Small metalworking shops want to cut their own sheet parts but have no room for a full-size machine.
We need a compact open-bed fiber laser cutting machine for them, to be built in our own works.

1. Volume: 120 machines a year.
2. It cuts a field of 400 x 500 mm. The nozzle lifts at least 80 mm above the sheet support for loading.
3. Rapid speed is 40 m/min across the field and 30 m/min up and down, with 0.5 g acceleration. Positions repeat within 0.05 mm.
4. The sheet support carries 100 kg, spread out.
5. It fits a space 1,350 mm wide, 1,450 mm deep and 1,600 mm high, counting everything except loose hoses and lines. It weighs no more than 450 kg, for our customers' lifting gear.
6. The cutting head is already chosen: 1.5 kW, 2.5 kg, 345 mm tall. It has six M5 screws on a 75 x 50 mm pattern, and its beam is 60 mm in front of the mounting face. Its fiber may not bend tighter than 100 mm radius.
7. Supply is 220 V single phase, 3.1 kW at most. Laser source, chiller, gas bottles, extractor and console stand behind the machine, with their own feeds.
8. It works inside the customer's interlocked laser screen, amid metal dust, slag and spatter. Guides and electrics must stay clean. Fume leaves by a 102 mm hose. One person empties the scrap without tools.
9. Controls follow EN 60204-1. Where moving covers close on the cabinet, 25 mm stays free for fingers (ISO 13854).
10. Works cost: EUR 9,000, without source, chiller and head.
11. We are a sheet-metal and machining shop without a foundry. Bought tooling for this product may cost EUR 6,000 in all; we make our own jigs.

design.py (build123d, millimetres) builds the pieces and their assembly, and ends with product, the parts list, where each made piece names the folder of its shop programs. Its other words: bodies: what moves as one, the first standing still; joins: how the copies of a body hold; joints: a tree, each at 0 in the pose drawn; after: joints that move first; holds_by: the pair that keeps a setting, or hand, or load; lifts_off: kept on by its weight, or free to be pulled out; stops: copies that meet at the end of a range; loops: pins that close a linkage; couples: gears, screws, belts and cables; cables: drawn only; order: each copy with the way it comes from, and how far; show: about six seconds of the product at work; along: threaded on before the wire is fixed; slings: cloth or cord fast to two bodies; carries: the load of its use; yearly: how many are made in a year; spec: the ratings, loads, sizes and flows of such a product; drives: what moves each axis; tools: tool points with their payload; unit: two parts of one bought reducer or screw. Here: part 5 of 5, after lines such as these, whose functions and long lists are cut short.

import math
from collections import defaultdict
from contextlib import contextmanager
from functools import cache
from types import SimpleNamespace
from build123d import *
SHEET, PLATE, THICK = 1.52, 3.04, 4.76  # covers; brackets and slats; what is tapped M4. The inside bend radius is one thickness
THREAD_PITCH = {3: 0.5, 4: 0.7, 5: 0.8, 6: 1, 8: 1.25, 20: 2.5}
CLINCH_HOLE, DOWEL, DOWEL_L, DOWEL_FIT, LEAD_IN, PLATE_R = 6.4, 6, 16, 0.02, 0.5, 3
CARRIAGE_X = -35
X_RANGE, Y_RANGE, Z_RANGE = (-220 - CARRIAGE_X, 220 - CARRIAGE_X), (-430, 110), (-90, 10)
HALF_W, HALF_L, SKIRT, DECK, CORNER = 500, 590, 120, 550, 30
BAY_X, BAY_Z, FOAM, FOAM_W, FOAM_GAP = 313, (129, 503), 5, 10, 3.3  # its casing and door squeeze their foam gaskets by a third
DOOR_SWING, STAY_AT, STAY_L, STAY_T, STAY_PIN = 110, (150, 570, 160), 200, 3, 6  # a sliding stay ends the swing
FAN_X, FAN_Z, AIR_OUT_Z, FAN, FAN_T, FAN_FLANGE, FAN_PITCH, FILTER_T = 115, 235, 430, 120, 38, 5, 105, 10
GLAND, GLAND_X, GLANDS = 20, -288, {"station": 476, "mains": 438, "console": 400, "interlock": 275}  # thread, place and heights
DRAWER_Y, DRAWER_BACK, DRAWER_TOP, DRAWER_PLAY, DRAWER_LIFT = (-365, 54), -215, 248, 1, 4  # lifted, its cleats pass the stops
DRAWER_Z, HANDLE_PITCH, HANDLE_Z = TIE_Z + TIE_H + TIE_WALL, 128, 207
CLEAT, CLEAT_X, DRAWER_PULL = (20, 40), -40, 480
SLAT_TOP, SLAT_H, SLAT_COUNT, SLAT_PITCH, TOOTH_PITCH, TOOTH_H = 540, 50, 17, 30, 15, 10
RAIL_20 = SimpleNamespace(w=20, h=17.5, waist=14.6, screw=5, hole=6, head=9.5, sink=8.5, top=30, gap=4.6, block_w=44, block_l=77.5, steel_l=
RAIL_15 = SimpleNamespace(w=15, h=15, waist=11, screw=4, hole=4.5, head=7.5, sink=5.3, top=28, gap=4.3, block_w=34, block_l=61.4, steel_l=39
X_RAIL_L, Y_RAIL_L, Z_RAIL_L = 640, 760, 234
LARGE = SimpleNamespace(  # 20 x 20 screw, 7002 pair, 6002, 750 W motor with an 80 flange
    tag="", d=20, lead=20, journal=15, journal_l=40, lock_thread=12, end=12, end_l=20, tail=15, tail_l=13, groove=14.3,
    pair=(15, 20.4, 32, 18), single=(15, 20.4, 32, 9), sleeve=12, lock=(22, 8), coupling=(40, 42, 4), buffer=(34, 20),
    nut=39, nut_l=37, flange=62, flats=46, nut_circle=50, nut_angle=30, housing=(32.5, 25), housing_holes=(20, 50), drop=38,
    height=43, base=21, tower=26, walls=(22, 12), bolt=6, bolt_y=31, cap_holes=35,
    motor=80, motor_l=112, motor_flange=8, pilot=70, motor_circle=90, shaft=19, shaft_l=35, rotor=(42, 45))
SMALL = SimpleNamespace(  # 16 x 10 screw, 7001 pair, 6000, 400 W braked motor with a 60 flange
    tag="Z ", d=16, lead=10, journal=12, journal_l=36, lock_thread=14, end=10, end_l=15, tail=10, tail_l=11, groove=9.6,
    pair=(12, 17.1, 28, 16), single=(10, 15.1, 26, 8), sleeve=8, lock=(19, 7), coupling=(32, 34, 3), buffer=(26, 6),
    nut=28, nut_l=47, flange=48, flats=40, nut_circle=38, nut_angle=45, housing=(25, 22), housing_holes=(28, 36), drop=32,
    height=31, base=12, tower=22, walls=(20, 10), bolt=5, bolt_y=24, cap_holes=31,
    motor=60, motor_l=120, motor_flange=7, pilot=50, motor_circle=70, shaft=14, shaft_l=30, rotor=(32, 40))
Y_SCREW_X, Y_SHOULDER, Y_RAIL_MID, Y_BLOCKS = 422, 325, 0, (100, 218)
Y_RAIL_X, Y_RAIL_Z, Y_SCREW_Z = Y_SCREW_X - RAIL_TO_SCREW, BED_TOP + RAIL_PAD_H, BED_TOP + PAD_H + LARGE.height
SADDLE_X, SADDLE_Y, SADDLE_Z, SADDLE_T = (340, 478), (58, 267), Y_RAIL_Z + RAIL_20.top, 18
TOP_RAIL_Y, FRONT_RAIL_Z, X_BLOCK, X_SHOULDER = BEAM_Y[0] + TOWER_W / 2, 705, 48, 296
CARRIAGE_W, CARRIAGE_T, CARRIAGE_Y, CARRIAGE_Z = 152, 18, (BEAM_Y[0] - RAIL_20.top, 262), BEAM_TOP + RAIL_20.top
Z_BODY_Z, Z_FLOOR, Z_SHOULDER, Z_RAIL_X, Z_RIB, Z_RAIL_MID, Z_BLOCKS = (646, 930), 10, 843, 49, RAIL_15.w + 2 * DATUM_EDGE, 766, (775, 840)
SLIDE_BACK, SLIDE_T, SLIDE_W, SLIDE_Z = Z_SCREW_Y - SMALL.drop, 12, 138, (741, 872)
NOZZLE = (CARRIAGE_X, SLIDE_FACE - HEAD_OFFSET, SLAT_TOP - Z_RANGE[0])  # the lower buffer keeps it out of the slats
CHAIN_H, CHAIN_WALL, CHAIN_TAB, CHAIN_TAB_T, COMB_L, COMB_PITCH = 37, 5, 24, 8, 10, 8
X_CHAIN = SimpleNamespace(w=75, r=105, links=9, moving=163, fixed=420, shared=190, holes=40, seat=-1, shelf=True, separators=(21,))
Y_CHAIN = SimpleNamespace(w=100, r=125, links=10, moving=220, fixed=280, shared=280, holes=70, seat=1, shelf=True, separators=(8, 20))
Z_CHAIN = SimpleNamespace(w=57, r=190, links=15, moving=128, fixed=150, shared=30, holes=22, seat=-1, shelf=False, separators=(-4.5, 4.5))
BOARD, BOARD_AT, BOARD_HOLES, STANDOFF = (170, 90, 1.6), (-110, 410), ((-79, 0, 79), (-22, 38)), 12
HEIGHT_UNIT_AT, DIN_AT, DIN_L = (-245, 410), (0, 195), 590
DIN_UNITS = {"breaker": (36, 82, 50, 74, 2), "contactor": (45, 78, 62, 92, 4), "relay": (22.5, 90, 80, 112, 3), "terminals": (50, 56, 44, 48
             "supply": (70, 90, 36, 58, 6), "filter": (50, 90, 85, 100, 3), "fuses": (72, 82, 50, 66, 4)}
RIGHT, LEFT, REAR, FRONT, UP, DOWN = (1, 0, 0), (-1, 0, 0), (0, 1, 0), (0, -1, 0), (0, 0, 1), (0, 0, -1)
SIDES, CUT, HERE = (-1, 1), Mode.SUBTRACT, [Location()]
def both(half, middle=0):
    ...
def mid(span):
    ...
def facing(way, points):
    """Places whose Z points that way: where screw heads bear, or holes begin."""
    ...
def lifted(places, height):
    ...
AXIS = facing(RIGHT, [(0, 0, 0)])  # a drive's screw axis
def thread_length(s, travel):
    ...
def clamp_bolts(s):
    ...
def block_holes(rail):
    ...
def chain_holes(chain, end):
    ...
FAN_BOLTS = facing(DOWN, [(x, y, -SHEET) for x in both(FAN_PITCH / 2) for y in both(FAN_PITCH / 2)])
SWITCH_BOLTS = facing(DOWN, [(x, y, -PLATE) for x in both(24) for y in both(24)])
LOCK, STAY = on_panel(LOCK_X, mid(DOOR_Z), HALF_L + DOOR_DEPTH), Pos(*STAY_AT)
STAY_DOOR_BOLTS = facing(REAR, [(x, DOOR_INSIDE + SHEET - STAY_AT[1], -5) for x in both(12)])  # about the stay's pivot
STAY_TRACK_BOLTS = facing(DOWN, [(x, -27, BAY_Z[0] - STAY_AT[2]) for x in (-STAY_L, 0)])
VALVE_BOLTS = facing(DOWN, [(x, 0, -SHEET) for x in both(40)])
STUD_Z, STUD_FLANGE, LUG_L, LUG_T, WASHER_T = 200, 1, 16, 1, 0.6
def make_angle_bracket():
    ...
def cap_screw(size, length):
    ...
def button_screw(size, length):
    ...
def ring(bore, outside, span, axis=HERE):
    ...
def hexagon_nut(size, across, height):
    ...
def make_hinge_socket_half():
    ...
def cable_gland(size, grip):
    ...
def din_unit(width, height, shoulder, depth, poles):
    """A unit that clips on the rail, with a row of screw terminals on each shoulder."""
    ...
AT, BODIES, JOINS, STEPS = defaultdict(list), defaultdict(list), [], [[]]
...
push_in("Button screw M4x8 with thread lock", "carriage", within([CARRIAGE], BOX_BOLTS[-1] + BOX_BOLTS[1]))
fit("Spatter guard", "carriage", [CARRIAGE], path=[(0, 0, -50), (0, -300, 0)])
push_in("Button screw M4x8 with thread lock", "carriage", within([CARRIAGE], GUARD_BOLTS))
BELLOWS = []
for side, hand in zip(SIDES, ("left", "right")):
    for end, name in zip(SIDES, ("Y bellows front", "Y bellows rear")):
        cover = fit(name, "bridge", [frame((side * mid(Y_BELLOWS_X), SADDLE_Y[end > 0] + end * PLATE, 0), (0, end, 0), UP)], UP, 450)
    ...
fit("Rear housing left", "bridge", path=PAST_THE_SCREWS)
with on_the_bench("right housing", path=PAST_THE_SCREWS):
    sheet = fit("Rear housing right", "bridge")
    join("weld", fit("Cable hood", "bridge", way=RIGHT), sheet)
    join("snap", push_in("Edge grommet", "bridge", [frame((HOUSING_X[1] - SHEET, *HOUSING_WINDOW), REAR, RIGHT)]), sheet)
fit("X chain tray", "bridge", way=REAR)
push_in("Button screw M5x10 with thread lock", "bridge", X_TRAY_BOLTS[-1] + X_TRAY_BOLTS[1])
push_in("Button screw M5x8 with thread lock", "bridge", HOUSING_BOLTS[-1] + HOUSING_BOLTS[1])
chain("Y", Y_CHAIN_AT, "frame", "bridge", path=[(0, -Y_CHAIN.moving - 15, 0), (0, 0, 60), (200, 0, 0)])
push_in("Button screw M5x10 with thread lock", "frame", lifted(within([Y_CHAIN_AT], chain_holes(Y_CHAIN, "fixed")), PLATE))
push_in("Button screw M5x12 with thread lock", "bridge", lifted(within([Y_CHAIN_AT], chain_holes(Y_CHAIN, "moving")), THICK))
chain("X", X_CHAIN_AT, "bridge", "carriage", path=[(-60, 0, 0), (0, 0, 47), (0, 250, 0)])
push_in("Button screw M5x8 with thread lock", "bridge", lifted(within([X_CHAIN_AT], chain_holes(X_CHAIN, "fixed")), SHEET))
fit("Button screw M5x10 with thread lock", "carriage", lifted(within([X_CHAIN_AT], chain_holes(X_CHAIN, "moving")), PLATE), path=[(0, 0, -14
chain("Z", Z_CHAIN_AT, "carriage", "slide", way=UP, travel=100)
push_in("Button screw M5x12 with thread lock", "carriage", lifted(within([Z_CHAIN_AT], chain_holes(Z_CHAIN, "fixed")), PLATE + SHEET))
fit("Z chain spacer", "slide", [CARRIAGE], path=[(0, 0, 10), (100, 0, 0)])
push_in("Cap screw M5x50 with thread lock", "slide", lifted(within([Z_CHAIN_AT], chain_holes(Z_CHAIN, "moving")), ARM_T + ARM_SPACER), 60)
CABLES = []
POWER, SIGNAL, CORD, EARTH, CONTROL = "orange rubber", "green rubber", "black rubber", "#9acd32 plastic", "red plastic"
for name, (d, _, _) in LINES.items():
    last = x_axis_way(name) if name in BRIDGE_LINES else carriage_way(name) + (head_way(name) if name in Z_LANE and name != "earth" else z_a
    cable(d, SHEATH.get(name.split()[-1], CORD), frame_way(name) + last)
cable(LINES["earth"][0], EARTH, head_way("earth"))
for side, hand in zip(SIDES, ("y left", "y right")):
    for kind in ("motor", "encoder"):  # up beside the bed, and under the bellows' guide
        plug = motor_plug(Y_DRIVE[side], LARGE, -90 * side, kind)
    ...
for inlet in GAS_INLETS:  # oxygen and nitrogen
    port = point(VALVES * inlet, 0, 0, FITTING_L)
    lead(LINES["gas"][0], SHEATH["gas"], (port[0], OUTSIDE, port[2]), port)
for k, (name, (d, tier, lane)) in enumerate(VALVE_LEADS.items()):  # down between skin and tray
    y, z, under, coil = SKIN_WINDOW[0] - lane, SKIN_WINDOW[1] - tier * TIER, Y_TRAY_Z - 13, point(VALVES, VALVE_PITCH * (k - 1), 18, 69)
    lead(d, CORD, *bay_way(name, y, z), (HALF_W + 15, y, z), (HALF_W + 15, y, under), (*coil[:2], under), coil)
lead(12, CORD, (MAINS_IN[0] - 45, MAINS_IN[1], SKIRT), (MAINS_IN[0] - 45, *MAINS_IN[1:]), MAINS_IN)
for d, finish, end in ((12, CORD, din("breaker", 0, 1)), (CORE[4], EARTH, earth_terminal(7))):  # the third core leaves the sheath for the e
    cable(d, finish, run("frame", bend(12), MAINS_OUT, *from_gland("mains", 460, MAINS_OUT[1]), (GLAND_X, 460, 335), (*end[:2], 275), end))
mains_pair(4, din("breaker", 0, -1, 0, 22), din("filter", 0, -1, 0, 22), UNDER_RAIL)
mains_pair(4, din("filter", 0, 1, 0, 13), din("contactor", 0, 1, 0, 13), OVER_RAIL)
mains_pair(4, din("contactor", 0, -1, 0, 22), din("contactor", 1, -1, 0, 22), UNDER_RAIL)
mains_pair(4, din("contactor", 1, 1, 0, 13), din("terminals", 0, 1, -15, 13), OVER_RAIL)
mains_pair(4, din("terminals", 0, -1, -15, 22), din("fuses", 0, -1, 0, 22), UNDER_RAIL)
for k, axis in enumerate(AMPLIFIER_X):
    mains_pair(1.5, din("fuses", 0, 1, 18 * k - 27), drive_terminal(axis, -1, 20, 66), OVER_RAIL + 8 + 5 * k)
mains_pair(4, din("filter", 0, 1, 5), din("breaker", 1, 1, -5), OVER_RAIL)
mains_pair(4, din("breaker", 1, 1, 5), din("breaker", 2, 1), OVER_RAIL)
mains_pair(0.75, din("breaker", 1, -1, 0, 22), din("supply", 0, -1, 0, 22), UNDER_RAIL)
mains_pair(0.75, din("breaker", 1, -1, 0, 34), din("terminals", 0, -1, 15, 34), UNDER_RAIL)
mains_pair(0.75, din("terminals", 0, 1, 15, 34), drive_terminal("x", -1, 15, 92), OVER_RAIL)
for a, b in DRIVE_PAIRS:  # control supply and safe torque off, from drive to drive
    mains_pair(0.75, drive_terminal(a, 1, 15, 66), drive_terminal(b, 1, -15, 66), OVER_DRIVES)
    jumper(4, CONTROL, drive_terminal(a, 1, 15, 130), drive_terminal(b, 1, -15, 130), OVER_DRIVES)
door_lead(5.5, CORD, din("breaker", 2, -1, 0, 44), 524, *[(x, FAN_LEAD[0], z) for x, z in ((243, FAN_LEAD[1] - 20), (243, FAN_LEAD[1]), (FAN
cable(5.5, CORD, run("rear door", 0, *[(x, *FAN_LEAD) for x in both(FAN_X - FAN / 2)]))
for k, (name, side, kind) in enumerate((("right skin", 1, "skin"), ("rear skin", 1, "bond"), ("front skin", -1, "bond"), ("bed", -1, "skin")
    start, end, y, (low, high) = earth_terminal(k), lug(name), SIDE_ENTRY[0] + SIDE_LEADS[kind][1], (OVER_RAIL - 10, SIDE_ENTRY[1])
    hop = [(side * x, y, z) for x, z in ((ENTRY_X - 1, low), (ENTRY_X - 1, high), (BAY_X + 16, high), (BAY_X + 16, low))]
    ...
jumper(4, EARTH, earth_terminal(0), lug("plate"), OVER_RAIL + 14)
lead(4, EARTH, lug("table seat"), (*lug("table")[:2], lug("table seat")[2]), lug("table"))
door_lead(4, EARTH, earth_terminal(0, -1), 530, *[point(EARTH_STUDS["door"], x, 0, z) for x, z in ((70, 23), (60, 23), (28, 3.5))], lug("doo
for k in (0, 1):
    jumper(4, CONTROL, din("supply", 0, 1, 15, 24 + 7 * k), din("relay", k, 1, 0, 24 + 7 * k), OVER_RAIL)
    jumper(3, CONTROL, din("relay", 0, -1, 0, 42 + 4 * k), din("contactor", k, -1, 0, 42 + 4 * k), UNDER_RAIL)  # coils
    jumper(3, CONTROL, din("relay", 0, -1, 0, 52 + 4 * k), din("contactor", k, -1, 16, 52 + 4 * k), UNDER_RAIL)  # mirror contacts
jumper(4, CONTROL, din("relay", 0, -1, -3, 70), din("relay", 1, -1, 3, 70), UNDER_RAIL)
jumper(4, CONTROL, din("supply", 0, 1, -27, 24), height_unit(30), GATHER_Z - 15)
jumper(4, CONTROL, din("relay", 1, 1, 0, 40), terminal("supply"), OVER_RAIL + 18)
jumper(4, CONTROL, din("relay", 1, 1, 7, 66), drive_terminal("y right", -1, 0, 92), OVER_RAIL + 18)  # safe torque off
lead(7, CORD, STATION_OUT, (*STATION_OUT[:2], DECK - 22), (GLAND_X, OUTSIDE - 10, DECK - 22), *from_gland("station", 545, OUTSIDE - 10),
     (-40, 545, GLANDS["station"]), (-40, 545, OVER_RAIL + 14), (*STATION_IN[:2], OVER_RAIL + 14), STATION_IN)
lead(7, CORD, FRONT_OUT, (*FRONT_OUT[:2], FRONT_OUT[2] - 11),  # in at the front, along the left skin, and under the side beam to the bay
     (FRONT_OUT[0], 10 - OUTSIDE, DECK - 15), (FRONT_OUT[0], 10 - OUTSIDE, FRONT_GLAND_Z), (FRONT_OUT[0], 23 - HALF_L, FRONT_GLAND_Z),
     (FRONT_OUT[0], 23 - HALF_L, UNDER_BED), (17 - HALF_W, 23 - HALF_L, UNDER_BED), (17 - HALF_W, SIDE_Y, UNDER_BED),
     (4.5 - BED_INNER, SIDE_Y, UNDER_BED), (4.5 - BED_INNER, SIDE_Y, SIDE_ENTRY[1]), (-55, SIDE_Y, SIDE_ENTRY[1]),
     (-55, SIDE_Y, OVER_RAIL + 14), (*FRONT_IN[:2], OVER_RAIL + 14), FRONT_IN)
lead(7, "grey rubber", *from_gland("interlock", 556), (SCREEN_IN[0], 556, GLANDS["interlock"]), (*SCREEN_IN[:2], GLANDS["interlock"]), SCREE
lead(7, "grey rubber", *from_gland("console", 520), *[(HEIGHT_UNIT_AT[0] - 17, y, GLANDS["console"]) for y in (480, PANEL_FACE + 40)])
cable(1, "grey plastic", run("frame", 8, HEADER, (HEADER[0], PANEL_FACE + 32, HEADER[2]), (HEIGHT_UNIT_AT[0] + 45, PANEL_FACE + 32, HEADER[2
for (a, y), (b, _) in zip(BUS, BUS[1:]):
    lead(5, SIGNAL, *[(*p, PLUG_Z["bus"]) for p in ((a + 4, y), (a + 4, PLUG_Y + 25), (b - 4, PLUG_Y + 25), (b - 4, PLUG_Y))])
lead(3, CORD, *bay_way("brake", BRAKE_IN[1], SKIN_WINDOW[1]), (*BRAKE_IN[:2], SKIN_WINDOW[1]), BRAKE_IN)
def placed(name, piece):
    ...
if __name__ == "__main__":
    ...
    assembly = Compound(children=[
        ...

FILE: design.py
        *placed("Control breaker", din_unit(*DIN_UNITS["breaker"])),  # Control breaker
        *placed("Fan breaker", din_unit(*DIN_UNITS["breaker"])),  # Fan breaker
        *placed("Earth terminals", din_unit(*DIN_UNITS["terminals"])),  # Earth terminals
        *placed("Power supply", din_unit(*DIN_UNITS["supply"])),  # Power supply
        *placed("Line filter", din_unit(*DIN_UNITS["filter"])),  # Line filter
        *placed("Contactor", din_unit(*DIN_UNITS["contactor"])),  # Contactor
        *placed("Safety relay", din_unit(*DIN_UNITS["relay"])),  # Safety relay
        *placed("Terminal row", din_unit(*DIN_UNITS["terminals"])),  # Terminal row
        *placed("Foot lock nut", hexagon_nut(20, 30, 10)),  # Foot lock nut
        *placed("Gland nut", hexagon_nut(GLAND, 26, 6)),  # Gland nut
        *placed("Cam lock nut", hexagon_nut(19, 22, 3)),  # Cam lock nut
        *placed("Cable gland", cable_gland(GLAND, 12)),  # Cable gland
        *placed("Small cable gland", cable_gland(GLAND, 7)),  # Small cable gland
        *placed("Drive fuses", din_unit(*DIN_UNITS["fuses"])),  # Drive fuses
        *placed("Filter nut", hexagon_nut(4, 7, 3.2)),  # Filter nut
        *placed("Toothed lock washer", ring(5.3, 10, (0, WASHER_T))),  # Toothed lock washer
        *placed("Earth nut", hexagon_nut(5, 8, 4.7)),  # Earth nut
        *placed("Shoulder bracket", make_angle_bracket()),  # Shoulder bracket
        *placed("Table lug", make_angle_bracket()),  # Table lug
        *placed("Z hinge socket half", make_hinge_socket_half()),  # Z hinge socket half
        *placed("Button screw M3x6", button_screw(3, 6)),  # Button screw M3x6
        *placed("Button screw M3x10 with thread lock", button_screw(3, 10)),  # Button screw M3x10 with thread lock
        *placed("Button screw M4x6", button_screw(4, 6)),  # Button screw M4x6
        *placed("Button screw M4x8", button_screw(4, 8)),  # Button screw M4x8
        *placed("Button screw M4x8 with thread lock", button_screw(4, 8)),  # Button screw M4x8 with thread lock
        *placed("Button screw M4x10", button_screw(4, 10)),  # Button screw M4x10
        *placed("Button screw M4x10 with thread lock", button_screw(4, 10)),  # Button screw M4x10 with thread lock
        *placed("Button screw M4x16", button_screw(4, 16)),  # Button screw M4x16
        *placed("Button screw M4x16 with thread lock", button_screw(4, 16)),  # Button screw M4x16 with thread lock
        *placed("Button screw M5x6", button_screw(5, 6)),  # Button screw M5x6
        *placed("Button screw M5x6 with thread lock", button_screw(5, 6)),  # Button screw M5x6 with thread lock
        *placed("Button screw M5x8 with thread lock", button_screw(5, 8)),  # Button screw M5x8 with thread lock
        *placed("Button screw M5x10", button_screw(5, 10)),  # Button screw M5x10
        *placed("Button screw M5x10 with thread lock", button_screw(5, 10)),  # Button screw M5x10 with thread lock
        *placed("Button screw M5x12 with thread lock", button_screw(5, 12)),  # Button screw M5x12 with thread lock
        *placed("Button screw M5x16 with thread lock", button_screw(5, 16)),  # Button screw M5x16 with thread lock
        *placed("Button screw M6x10", button_screw(6, 10)),  # Button screw M6x10
        *placed("Button screw M6x12", button_screw(6, 12)),  # Button screw M6x12
        *placed("Cap screw M3x12 with thread lock", cap_screw(3, 12)),  # Cap screw M3x12 with thread lock
        *placed("Cap screw M4x12 with thread lock", cap_screw(4, 12)),  # Cap screw M4x12 with thread lock
        *placed("Cap screw M4x16 with thread lock", cap_screw(4, 16)),  # Cap screw M4x16 with thread lock
        *placed("Cap screw M5x10 with thread lock", cap_screw(5, 10)),  # Cap screw M5x10 with thread lock
        *placed("Cap screw M5x16 with thread lock", cap_screw(5, 16)),  # Cap screw M5x16 with thread lock
        *placed("Cap screw M5x20 with thread lock", cap_screw(5, 20)),  # Cap screw M5x20 with thread lock
        *placed("Cap screw M5x50 with thread lock", cap_screw(5, 50)),  # Cap screw M5x50 with thread lock
        *placed("Cap screw M6x16 with thread lock", cap_screw(6, 16)),  # Cap screw M6x16 with thread lock
        *placed("Cap screw M6x20 with thread lock", cap_screw(6, 20)),  # Cap screw M6x20 with thread lock
        *placed("Cap screw M6x30 with thread lock", cap_screw(6, 30)),  # Cap screw M6x30 with thread lock
        *placed("Cap screw M8x25 with thread lock", cap_screw(8, 25)),  # Cap screw M8x25 with thread lock
        *placed("Cap screw M8x30 with thread lock", cap_screw(8, 30)),  # Cap screw M8x30 with thread lock
    ])


STEEL, SHEET_STEEL, ALLOY = "mild steel S235", "steel DC01", "aluminium 6061-T6"
GREY, TEAL, BED_PAINT, TABLE_PAINT = "#cfccce paint", "#087fa3 paint", "#2e2b2b paint", "#9a9a98 paint"
BARE, ANODISED, BLACK_ANODISED, CHAIN_GREY = "#33312f steel", "anodised aluminium", "black anodised aluminium", "#4d4a47 plastic"
HEAD = "fiber laser cutting head 1.5 kW, QBH, 100 / 125 mm optics, capacitive height sensor"


def made(folder, material, finish):
    return {"folder": folder, "material": material, "finish": finish}


def unit(name, material, finish, grams, threads=()):
    return {"bought": name, "material": material, "finish": finish, "grams": round(grams, 1), **({"threads": threads} if threads else {})}


def threads(places, d, start, end, pitch=None, male=False):
    return [{"male": male, "d": d, "pitch": pitch or THREAD_PITCH[d], "from": tuple(a.position), "to": tuple(b.position)}
            for a, b in zip(lifted(places, start), lifted(places, end))]


def axis_pieces(axis, s, travel, rail, length, carrier):
    thread = thread_length(s, travel)
    screw = f"ball screw and nut {s.d} x {s.lead}, thread {thread} long, {11.1 if s is LARGE else 10.8} kN"
    way = f"profile rail and carriage {rail.w}, standard, {length} long, {17.8 if rail is RAIL_20 else 11.4} kN"
    links = f"closed cable chain {CHAIN_H} x {carrier.w}, bend radius {carrier.r}, opening lids, end brackets with M5 bushes and strain relief combs"
    return {
        axis + " rail": unit(way, "bearing steel", "ground steel", length * (2.21 if rail is RAIL_20 else 1.45)),
        axis + " rail block": unit(way, "bearing steel", "ground steel", 300 if rail is RAIL_20 else 180, threads(block_holes(rail), rail.screw, 0, -rail.deep)),
        axis + " ball screw": unit(screw, "bearing steel", "bright steel", (thread + 40) * (2.26 if s is LARGE else 1.43),
                                   threads(AXIS, s.journal, s.journal_l - s.lock_thread, s.journal_l, 1, True)),
        axis + " ball nut": unit(screw, "bearing steel", "grey steel", 382 if s is LARGE else 241),
        axis + " cable chain run": unit(links, "PA6-GF30", CHAIN_GREY, carrier.fixed * (0.5 + carrier.w / 100), threads(chain_holes(carrier, "fixed"), 5, 0, -CHAIN_TAB_T)),
        axis + " cable chain loop": unit(links, "PA6-GF30", CHAIN_GREY, (carrier.moving + math.pi * carrier.r) * (0.5 + carrier.w / 100),
                                         threads(chain_holes(carrier, "moving"), 5, 0, -CHAIN_TAB_T)),
    }


def drive_pieces(s, motor, grams, pair, single):
    size, pair = s.coupling[2], f"sealed angular contact bearing pair {pair} DF, {s.pair[0]} x {s.pair[2]} x {s.pair[3]}"
    single = f"sealed deep groove ball bearing {single}-2RS, {s.single[0]} x {s.single[2]} x {s.single[3]}"
    pieces = {
        "Servo motor": unit(motor, "aluminium", "black paint", 0.75 * grams),
        "Servo rotor": unit(motor, "steel", "bright steel", 0.25 * grams),
        "Coupling": unit(f"clamping disc coupling {s.coupling[0]} x {s.coupling[1]}, bores {s.end} and {s.shaft}", "aluminium", "aluminium", 120 if s is LARGE else 65,
                         threads(clamp_bolts(s), size, -size - 1.6, -13)),
        "Fixed bearing inner": unit(pair, "bearing steel", "ground steel", 20 if s is LARGE else 14),  # the pair's rings are drawn as one
        "Fixed bearing outer": unit(pair, "bearing steel", "ground steel", 42 if s is LARGE else 30),
        "Floating bearing inner": unit(single, "bearing steel", "ground steel", 10 if s is LARGE else 6),
        "Floating bearing outer": unit(single, "bearing steel", "ground steel", 21 if s is LARGE else 13),
        "Bearing lock nut": unit(f"self-locking bearing nut M{s.journal} x 1", "steel", "blackened steel", 15 if s is LARGE else 11, threads(HERE, s.journal, 0, s.lock[1], 1)),
        "Circlip": unit(f"external circlip for a {s.tail} mm shaft, 1 thick", "spring steel", "blackened spring steel", 0.7),
        "Buffer": unit(f"ball screw buffer ring {s.d + 2} x {s.buffer[0]}", "rubber NBR", "black rubber", 7 if s is LARGE else 3),
    }
    return {(s.tag + name.lower() if s.tag else name): piece for name, piece in pieces.items()}


def thrust(torque, s):
    """Newtons at the nut from newton metres at the motor, through a ball screw of 90% efficiency."""
    return int(2 * math.pi * 0.9 * torque * 1000 / s.lead)


SCREWS = (("y", Y_SCREWS[-1]), ("y", Y_SCREWS[1]), ("x", X_SCREW), ("z", Z_SCREW))
RANGES = {"x": X_RANGE, "y": Y_RANGE, "z": Z_RANGE}
LOCK_NAME, HINGE_NAME = "keyed cam lock for a 19 mm double-D hole, straight cam 35", "weld-on lift-off hinge, barrel 10, 40 long"
GLAND_NAME, STOP_NAME = "nylon cable gland M20 x 1.5 for ", "mushroom emergency stop switch for a 22 mm hole, 24 V, two opening contacts, short body"
SWITCH_NAME = "enclosed rotary main switch 32 A, two poles, lockable, IP65, two M20 glands, M4 inserts"
STATION_NAME = "enclosed station with mushroom emergency stop and reset button, 24 V, IP65, M20 gland, M4 inserts"
STAY_NAME, FOAM_NAME = f"sliding cabinet door stay, arm {STAY_L}", f"self-adhesive foam gasket strip {FOAM_W} x {FOAM}, "

product = {
    "name": "Compact fiber laser cutting machine",
    "yearly": 120,
    "pieces": {
        "Side beam left": made("side_beam_left", STEEL, BED_PAINT),
        "Side beam right": made("side_beam_right", STEEL, BED_PAINT),
        "Front cross beam": made("front_cross_beam", STEEL, BED_PAINT),
        "Middle cross beam": made("middle_cross_beam", STEEL, BED_PAINT),
        "Rear cross beam": made("rear_cross_beam", STEEL, BED_PAINT),
        "Leg": made("leg", STEEL, BED_PAINT),
        "Foot plate": made("foot_plate", STEEL, BED_PAINT),
        "Side tie": made("side_tie", STEEL, BED_PAINT),
        "Front tie": made("front_tie", STEEL, BED_PAINT),
        "Rear tie": made("rear_tie", STEEL, BED_PAINT),
        "Rail pad left": made("rail_pad_left", STEEL, BED_PAINT),
        "Rail pad right": made("rail_pad_right", STEEL, BED_PAINT),
        "Motor pad": made("motor_pad", STEEL, BED_PAINT),
        "Support pad": made("support_pad", STEEL, BED_PAINT),
        "Drawer runner": made("drawer_runner", STEEL, BED_PAINT),
        "Drawer hood": made("drawer_hood", SHEET_STEEL, BED_PAINT),
        "Drawer stop": made("drawer_stop", STEEL, BED_PAINT),
        "Fume box": made("fume_box", SHEET_STEEL, BED_PAINT),
        "Fume duct": made("fume_duct", STEEL, BED_PAINT),
        "Table side bar": made("table_side_bar", STEEL, TABLE_PAINT),
        "Table end bar": made("table_end_bar", STEEL, TABLE_PAINT),
        "Slat carrier": made("slat_carrier", STEEL, BARE),
        "Slat": made("slat", STEEL, BARE),
        "Hopper front": made("hopper_front", SHEET_STEEL, BARE),
        "Hopper side left": made("hopper_side_left", SHEET_STEEL, BARE),
        "Hopper side right": made("hopper_side_right", SHEET_STEEL, BARE),
        "Hopper vent wall": made("hopper_vent_wall", SHEET_STEEL, BARE),
        "Hopper chute": made("hopper_chute", SHEET_STEEL, BARE),
        "Rear pan": made("rear_pan", SHEET_STEEL, BED_PAINT),
        "Scrap drawer": made("scrap_drawer", SHEET_STEEL, GREY),
        "Drawer front": made("drawer_front", SHEET_STEEL, GREY),
        "Drawer liner": made("drawer_liner", STEEL, BARE),
        "Drawer cleat": made("drawer_stop", STEEL, GREY),
        "Angle bracket": made("angle_bracket", SHEET_STEEL, GREY),
        "Front skin": made("front_skin", SHEET_STEEL, GREY),
        "Rear skin": made("rear_skin", SHEET_STEEL, GREY),
        "Side skin right": made("side_skin_right", SHEET_STEEL, GREY),
        "Front deck": made("front_deck", SHEET_STEEL, GREY),
        "Rear deck": made("rear_deck", SHEET_STEEL, GREY),
        "Floor sheet": made("floor_sheet", SHEET_STEEL, GREY),
        "Rear door": made("rear_door", SHEET_STEEL, GREY),
        "Bay casing": made("bay_casing", SHEET_STEEL, GREY),
        "Bay floor": made("bay_floor", SHEET_STEEL, GREY),
        "Switch plate": made("switch_plate", SHEET_STEEL, GREY),
        "Front stop plate": made("front_stop_plate", SHEET_STEEL, GREY),
        "Front trim": made("front_trim", SHEET_STEEL, TEAL),
        "Side trim": made("side_trim", SHEET_STEEL, TEAL),
        "Electrical plate": made("electrical_plate", STEEL, "zinc steel"),
        "Terminal board": made("terminal_board", "FR4", "green"),
        "Motor mount": made("motor_mount", ALLOY, BLACK_ANODISED),
        "Z motor mount": made("z_motor_mount", ALLOY, BLACK_ANODISED),
        "Bearing cap": made("bearing_cap", ALLOY, BLACK_ANODISED),
        "Z bearing cap": made("z_bearing_cap", ALLOY, BLACK_ANODISED),
        "End support": made("end_support", ALLOY, BLACK_ANODISED),
        "Z end support": made("z_end_support", ALLOY, BLACK_ANODISED),
        "Upright": made("upright", ALLOY, BLACK_ANODISED),
        "Nut housing": made("nut_housing", STEEL, "blackened steel"),
        "Z nut housing": made("z_nut_housing", STEEL, "blackened steel"),
        "Y chain bracket": made("y_chain_bracket", STEEL, GREY),
        "Spacer sleeve": made("spacer_sleeve", "steel C45", "bright steel"),
        "Z spacer sleeve": made("z_spacer_sleeve", "steel C45", "bright steel"),
        "Saddle left": made("saddle_left", ALLOY, ANODISED),
        "Saddle right": made("saddle_right", ALLOY, ANODISED),
        "Carriage plate": made("carriage_plate", ALLOY, ANODISED),
        "Z body": made("z_body", ALLOY, ANODISED),
        "Z slide": made("z_slide", ALLOY, ANODISED),
        "Z chain arm": made("z_chain_arm", ALLOY, ANODISED),
        "Z chain spacer": made("z_chain_spacer", ALLOY, ANODISED),
        "Crossbeam": made("crossbeam", "aluminium 6063-T6", BLACK_ANODISED),
        "Tray support left": made("tray_support_left", SHEET_STEEL, GREY),
        "Tray support right": made("tray_support_right", SHEET_STEEL, GREY),
        "Rear housing left": made("rear_housing_left", SHEET_STEEL, GREY),
        "Rear housing right": made("rear_housing_right", SHEET_STEEL, GREY),
        "Cable hood": made("cable_hood", SHEET_STEEL, GREY),
        "Chain stand": made("chain_stand", SHEET_STEEL, GREY),
        "Z box hood": made("z_box_hood", SHEET_STEEL, GREY),
        "Z box side": made("z_box_side", SHEET_STEEL, GREY),
        "Shoulder cover left": made("shoulder_cover_left", SHEET_STEEL, TEAL),
        "Shoulder cover right": made("shoulder_cover_right", SHEET_STEEL, TEAL),
        "Z box door": made("z_box_door", SHEET_STEEL, TEAL),
        "Spatter guard": made("spatter_guard", "galvanised steel DX51D", "zinc steel"),
        "X chain tray": made("x_chain_tray", SHEET_STEEL, BED_PAINT),
        "Y chain tray": made("y_chain_tray", SHEET_STEEL, BED_PAINT),
        "Y end plate": made("y_end_plate", SHEET_STEEL, BED_PAINT),
        "Bellows guide": made("bellows_guide", SHEET_STEEL, BED_PAINT),
        "Y end frame": made("y_end_frame", SHEET_STEEL, BED_PAINT),
        "X end frame left": made("x_end_frame_left", SHEET_STEEL, BED_PAINT),
        "X end frame right": made("x_end_frame_right", SHEET_STEEL, BED_PAINT),
        "Table lug": made("angle_bracket", SHEET_STEEL, TABLE_PAINT),
        "Shoulder bracket": made("angle_bracket", SHEET_STEEL, TEAL),
        **axis_pieces("X", LARGE, X_RANGE, RAIL_20, X_RAIL_L, X_CHAIN),
        **axis_pieces("Y", LARGE, Y_RANGE, RAIL_20, Y_RAIL_L, Y_CHAIN),
        **axis_pieces("Z", SMALL, Z_RANGE, RAIL_15, Z_RAIL_L, Z_CHAIN),
        **drive_pieces(LARGE, "AC servo motor 750 W, 220 V, 2.4 N m, 3000 rpm, flange 80, 23 bit absolute encoder", 2400, 7002, 6002),
        **drive_pieces(SMALL, "AC servo motor 400 W, 220 V, 1.27 N m, 3000 rpm, flange 60, 23 bit absolute encoder, 24 V holding brake 1.5 N m", 1600, 7001, 6000),
        "Y bellows front": unit("pleated bellows 155 x 88, 44 folds, flame-resistant fabric, front run", "fabric", "#67645f fabric", 420),
        "Y bellows rear": unit("pleated bellows 155 x 88, 44 folds, flame-resistant fabric, rear run", "fabric", "#67645f fabric", 420),
        "X bellows left": unit("pleated bellows 197 x 190, 18 folds, flame-resistant fabric, left run", "fabric", "#4a4644 fabric", 320),
        "X bellows right": unit("pleated bellows 197 x 190, 18 folds, flame-resistant fabric, right run", "fabric", "#4a4644 fabric", 320),
        "Cutting head": unit(HEAD, "aluminium", BLACK_ANODISED, 2050),
        "Fiber socket": unit(HEAD, "aluminium", "aluminium", 330),
        "Focus dial": unit(HEAD, "aluminium", "orange paint", 10),
        "Window drawer": unit(HEAD, "aluminium", "orange paint", 20),
        "Ceramic ring": unit(HEAD, "ceramic", "white", 65),
        "Nozzle": unit(HEAD, "copper", "copper", 25),
        "Limit switch": unit("inductive proximity switch 28 x 12 x 7, 24 V, NPN, 4 mm", "PBT-GF30", "yellow plastic", 15),
        "Levelling foot": unit("steel levelling foot M20 x 90, base 110, 2000 kg", "steel", "#6f6e68 zinc steel", 950, threads(HERE, 20, 28, 100, male=True)),
        "Foot lock nut": {"bought": "ISO4035 M20"},
        "Hinge pin half": unit(HINGE_NAME, STEEL, GREY, 14.2),
        "Hinge socket half": unit(HINGE_NAME, STEEL, GREY, 9),
        "Z hinge socket half": unit(HINGE_NAME, STEEL, TEAL, 9),
        "Door magnet": unit("neodymium deep pot magnet 13 x 20, M4, 60 N", "steel", "zinc steel", 20, threads(HERE, 4, 0, 8)),
        "Stay track": unit(STAY_NAME, "steel", "zinc steel", 340, threads(STAY_TRACK_BOLTS, 4, -SHEET, -SHEET - STAY_T)),
        "Stay arm": unit(STAY_NAME, "steel", "zinc steel", 83),
        "Stay bracket": unit(STAY_NAME, "steel", "zinc steel", 37, threads(STAY_DOOR_BOLTS, 4, -SHEET, -SHEET - STAY_T)),
        "Bay gasket": unit(FOAM_NAME + "2 m", "foam", "black rubber", 15),
        "Door gasket": unit(FOAM_NAME + "1.8 m", "foam", "black rubber", 13),
        "Chain cable entry": unit("slit membrane cable entry plate 90 x 35, IP54, 15 cables", "rubber EPDM", "black rubber", 16),
        "Side cable entry": unit("slit membrane cable entry plate 90 x 35, IP54, 7 cables", "rubber EPDM", "black rubber", 16),
        "Cam lock barrel": unit(LOCK_NAME, "zinc", "chrome", 17.6, threads(HERE, 19, 0, -15.5, 1, True)),
        "Cam lock plug": unit(LOCK_NAME, "zinc", "zinc steel", 14),
        "Cam lock cam": unit(LOCK_NAME, "steel", "zinc steel", 10),
        "Cam lock nut": unit(LOCK_NAME, "steel", "zinc steel", 3.2, threads(HERE, 19, 0, 3, 1)),
        "Drawer handle": unit("bow handle 128, M5 inserts", "PA6-GF30", "black plastic", 40, threads(facing(LEFT, [(0, y, 0) for y in both(HANDLE_PITCH / 2)]), 5, 0, -10)),
        "Edge grommet": unit("slit oblong cable grommet 90 x 35", "rubber EPDM", "black rubber", 4),
        "Cable gland": unit(GLAND_NAME + "9 to 13 mm", "PA6", "black plastic", 13, threads(HERE, 20, 0, -8, 1.5, True)),
        "Small cable gland": unit(GLAND_NAME + "5 to 9 mm", "PA6", "black plastic", 14, threads(HERE, 20, 0, -8, 1.5, True)),
        "Gland nut": unit("nylon lock nut M20 x 1.5", "PA6", "black plastic", 2, threads(HERE, 20, 0, 6, 1.5)),
        "Filter nut": {"bought": "ISO4032 M4"},
        "Fan filter": unit("dust filter with mat, for a 120 mm fan", "PA6", "black plastic", 60),
        "Fan": unit("mains axial fan 120 x 120 x 38, 230 V 20 W, 160 m3/h, tapped flanges", "aluminium", "black paint", 550,
                    threads(FAN_BOLTS + lifted(FAN_BOLTS, FAN_FLANGE - FAN_T), 4, -SHEET, -SHEET - FAN_FLANGE)),
        "Main switch body": unit(SWITCH_NAME, "PC", "light grey plastic", 420, threads(SWITCH_BOLTS, 4, -PLATE, -PLATE - 10)),
        "Main switch knob": unit(SWITCH_NAME, "PA6", "red plastic", 36),
        "Stop station": unit(STATION_NAME, "PC", "yellow plastic", 230, threads(SWITCH_BOLTS, 4, -PLATE, -PLATE - 10)),
        "Stop station button": unit(STATION_NAME, "PA6", "red plastic", 28),
        "Emergency stop button": unit(STOP_NAME, "PA6", "red plastic", 28, threads(HERE, 22, -0.5, -13, 1.5, True)),
        "Emergency stop contacts": unit(STOP_NAME, "PA6", "grey plastic", 32, threads(HERE, 22, -SHEET, -14, 1.5)),
        "Servo drive": unit("AC servo drive 750 W, 220 V single phase, 5.5 A, 17 A peak, separate control supply, safe torque off", "PC-ABS V0", "dark grey plastic", 1100),
        "Z servo drive": unit("AC servo drive 400 W, 220 V single phase, 2.8 A, 10 A peak, separate control supply, safe torque off", "PC-ABS V0", "dark grey plastic", 900),
        "Height controller": unit("capacitive height controller 24 V 10 W", "aluminium", "blue paint", 600),
        "Line filter": unit("two-stage mains filter for servo drives, 250 V 30 A, DIN rail clip", "PA6 V0", "grey plastic", 700),
        "Drive fuses": unit("row of four fuse holders, one pole and neutral, with busbar, fuses 10 x 38 gG 3 x 10 A and 6 A, DIN rail clip", "PA6 V0", "white plastic", 320),
        "Power supply": unit("power supply 24 V 100 W, 4.2 A, short-circuit proof, DIN rail clip", "PC-ABS V0", "dark grey plastic", 270),
        "DIN rail": unit(f"DIN rail 35 x 7.5, {DIN_L} long", "steel", "zinc steel", 200),
        **{name + " breaker": unit(f"two-pole circuit breaker 230 V {amps} A, curve C, DIN rail clip", "PA6 V0", "white plastic", 220)
           for name, amps in (("Main", 25), ("Control", 4), ("Fan", 2))},
        "Contactor": unit("contactor 25 A, 24 V coil, mirror contact, DIN rail clip", "PA6 V0", "grey plastic", 480),
        "Safety relay": unit("two-channel safety relay 24 V, monitored reset, instant and delayed contacts, DIN rail clip", "PA6 V0", "yellow plastic", 190),
        "Terminal row": unit("row of 8 terminal blocks 4 mm2, DIN rail clip", "PA6 V0", "grey plastic", 90),
        "Earth terminals": unit("row of 8 earth terminal blocks 4 mm2, DIN rail clip", "PA6 V0", EARTH, 130),
        "Gas valve block": unit("cutting gas manifold 25 bar: two 24 V 8 W solenoid valves, proportional valve, check valves", "brass", "brass", 2400,
                                threads(VALVE_BOLTS, 5, -SHEET, -SHEET - 10)),
        "Standoff": {"bought": f"STANDOFF M3x{STANDOFF}"},
        "Earth stud": unit("capacitor discharge stud M5, 10 long, flange 6.5", STEEL, "copper plated steel", 1.6, threads(HERE, 5, 2, 10, male=True)),
        "Earth nut": {"bought": "ISO4032 M5"},
        "Earth lug": unit("ring terminal M5, 4 mm2", "copper", "tin", 2),
        "Toothed lock washer": unit("toothed lock washer M5, DIN 6797", "spring steel", "zinc steel", 0.2),
        "Clinch nut": {"bought": "CLINCH M5"},
        "Dowel": {"bought": f"ISO2338 {DOWEL}x{DOWEL_L}"},

        **{name: {"bought": ("ISO4762 " if name.startswith("Cap") else "ISO7380 ") + name.split()[2]} for name in AT if " screw M" in name},
    },
    "bodies": dict(BODIES),
    "joins": JOINS,
    "joints": [
        {"name": "y", "type": "slide", "on": "frame", "moves": "bridge", "at": (Y_RAIL_X, mid(Y_BLOCKS), SADDLE_Z), "axis": REAR, "range": Y_RANGE},
        {"name": "x", "type": "slide", "on": "bridge", "moves": "carriage", "at": (CARRIAGE_X, TOP_RAIL_Y, CARRIAGE_Z), "axis": RIGHT, "range": X_RANGE},
        {"name": "z", "type": "slide", "on": "carriage", "moves": "slide", "at": (CARRIAGE_X, SLIDE_BACK, mid(Z_BLOCKS)), "axis": UP, "range": Z_RANGE},
        *[{"name": s.name, "type": "hinge", "on": s.on, "moves": s.name, "at": s.at, "axis": s.axis} for _, s in SCREWS],
        {"name": "drawer", "type": "slide", "on": "frame", "moves": "drawer", "at": (HALF_W, mid(DRAWER_Y), DRAWER_Z), "axis": RIGHT, "range": (0, DRAWER_PULL),
         "lifts_off": True},  # it rests on its runners, and is lifted over its stops to be emptied
        {"name": "rear door", "type": "hinge", "on": "frame", "moves": "rear door", "at": tuple(AT["Hinge pin half"][0].position), "axis": DOWN, "range": (0, DOOR_SWING),
         "after": {"door lock": 90}},
        {"name": "door stay", "type": "hinge", "on": "rear door", "moves": "door stay", "at": STAY_AT, "axis": UP},
        {"name": "door lock", "type": "hinge", "on": "rear door", "moves": "door lock", "at": tuple(LOCK.position), "axis": REAR, "range": (0, 90),
         "holds_by": ["Cam lock barrel-1", "Cam lock plug-1"]},
        {"name": "Z door", "type": "hinge", "on": "carriage", "moves": "Z door", "at": tuple(Z_HINGES[0].position), "axis": UP, "range": (0, 180), "lifts_off": True},  # its magnet holds it shut
    ],
    "stops": [{"joint": joint, "at": end, "between": [s.nut, buffer]} for joint, s in SCREWS for end, buffer in zip(RANGES[joint], s.buffers)]
    + [{"joint": "rear door", "at": DOOR_SWING, "between": ["Stay arm-1", "Stay track-1"]},
       {"joint": "drawer", "at": DRAWER_PULL, "between": ["Drawer cleat-1", "Drawer stop-1"]}],
    "loops": [{"between": ["frame", "door stay"], "type": "slot", "at": (STAY_AT[0] - STAY_L, *STAY_AT[1:]), "axis": UP, "along": RIGHT}],
    "couples": [{"follows": s.name, "drive": joint, "ratio": -360 / s.lead, "between": [s.screw, s.nut], "unit": True} for joint, s in SCREWS],
    "drives": [  # Y has two motors, geared together in the control: the right one is named for both
        {"joint": "y", "by": Y_SCREWS[1].motor, "rated": 2 * thrust(2.4, LARGE), "peak": 2 * thrust(7.2, LARGE), "speed": 667, "brake": False},
        {"joint": "x", "by": X_SCREW.motor, "rated": thrust(2.4, LARGE), "peak": thrust(7.2, LARGE), "speed": 667, "brake": False},
        {"joint": "z", "by": Z_SCREW.motor, "rated": thrust(1.27, SMALL), "peak": thrust(3.8, SMALL), "speed": 500, "brake": True},
    ],
    "tools": [{"on": "Nozzle-1", "at": NOZZLE, "payload_kg": 2.5}],
    "slings": BELLOWS,  # pleated cloth between two bodies, which carries nothing
    # Rails. 220 V single phase, 3.1 kW, 20 A at a power factor of 0.7, in 4 mm2: 32 A main switch, 25 A main breaker, 30 A filter.
    #   Drives, 19.3 A: two 25 A contactors in series, terminal row, a fuse (10 A; Z 6 A) and 1.5 mm2 for each. Their links carry the motors' peaks.
    #   Fans, 2 x 20 W: 2 A breaker. The 4 A breaker feeds the drives' control supply, which stays on, and the 24 V supply.
    #   24 V, 2.4 of 4.2 A: height controller, both safety relays, and through the stop relay the board.
    # Earth. A stud and a lead each for bed, table, plate, three skins, rear door, bridge and carriage, and on to the head; the motors by their cables.
    #   Floor, rear pan, slat carriers, trays, housings, shoulders and Z box are bonded by their screws, on masked seats.
    # Motors. Y left, Y right, X: a 750 W drive each (5.5 A, 17 A peak), shielded "motor" cable 4 x 1 mm2, shielded "encoder" cable.
    #   Z: the 400 W drive (2.8 A, 10 A peak); its brake (24 V 0.3 A) hangs on the board's "brake" output, by a pair in "z motor".
    # Inputs. Eight limit switches: the board's optocouplers, by the leads of their names. Height sensor: height controller, by "sensor".
    # Outputs. Oxygen and nitrogen valves, 24 V 0.33 A each: the board's relays. Proportional valve, 0 to 10 V: the height controller, by "pressure".
    #   The board hangs on the height controller by a ribbon; that and the drives hang on the console's bus. The console fires the source.
    # Stop. The buttons on the shoulder ("stop"), at the rear ("station"), at the front and on the console ("interlock") lie in series on both channels of the stop relay.
    #   It opens the source's interlock at once. After 0.1 s of braking it drops both contactors and the board's 24 V: the gas shuts and the Z brake closes.
    #   Only a reset button, at the rear or the front and in series with the contactors' mirror contacts, sets it again.
    # Screen. Its door ("interlock") works the second relay, which opens the source's interlock, the board's 24 V and the drives' safe torque off.
    #   The drives keep their mains; the console's start button sets this relay again.
    # Laser source, chiller, gas bottles, extractor, console and screen stand apart: their lines end behind the machine.
    # Panel wires on the mains are drawn core by core; each other circuit's cores are drawn as one cable
    "cables": CABLES,
    "order": STEPS[0],
    "carries": [{"on": [f"Slat-{k + 1}" for k in range(SLAT_COUNT)], "newtons": 1000}],
    "show": [
        {"move": {"x": -130, "y": 40}, "seconds": 0.8},
        {"move": {"z": -88}, "seconds": 0.6},
        {"move": {"y": -275}, "seconds": 1, "steady": True},
        {"move": {"x": 200}, "seconds": 1.1, "steady": True},
        {"move": {"y": -40}, "seconds": 0.7, "steady": True},
        {"move": {"x": 120, "y": 40}, "seconds": 0.4, "steady": True},
        {"move": {"x": -130}, "seconds": 0.8, "steady": True},
        {"move": {"z": 0}, "seconds": 0.5},
        {"move": {"x": 0, "y": 0}, "seconds": 0.6},
    ],
    "spec": {"grams": 370000, "volts": 220, "watts": 3100},
}
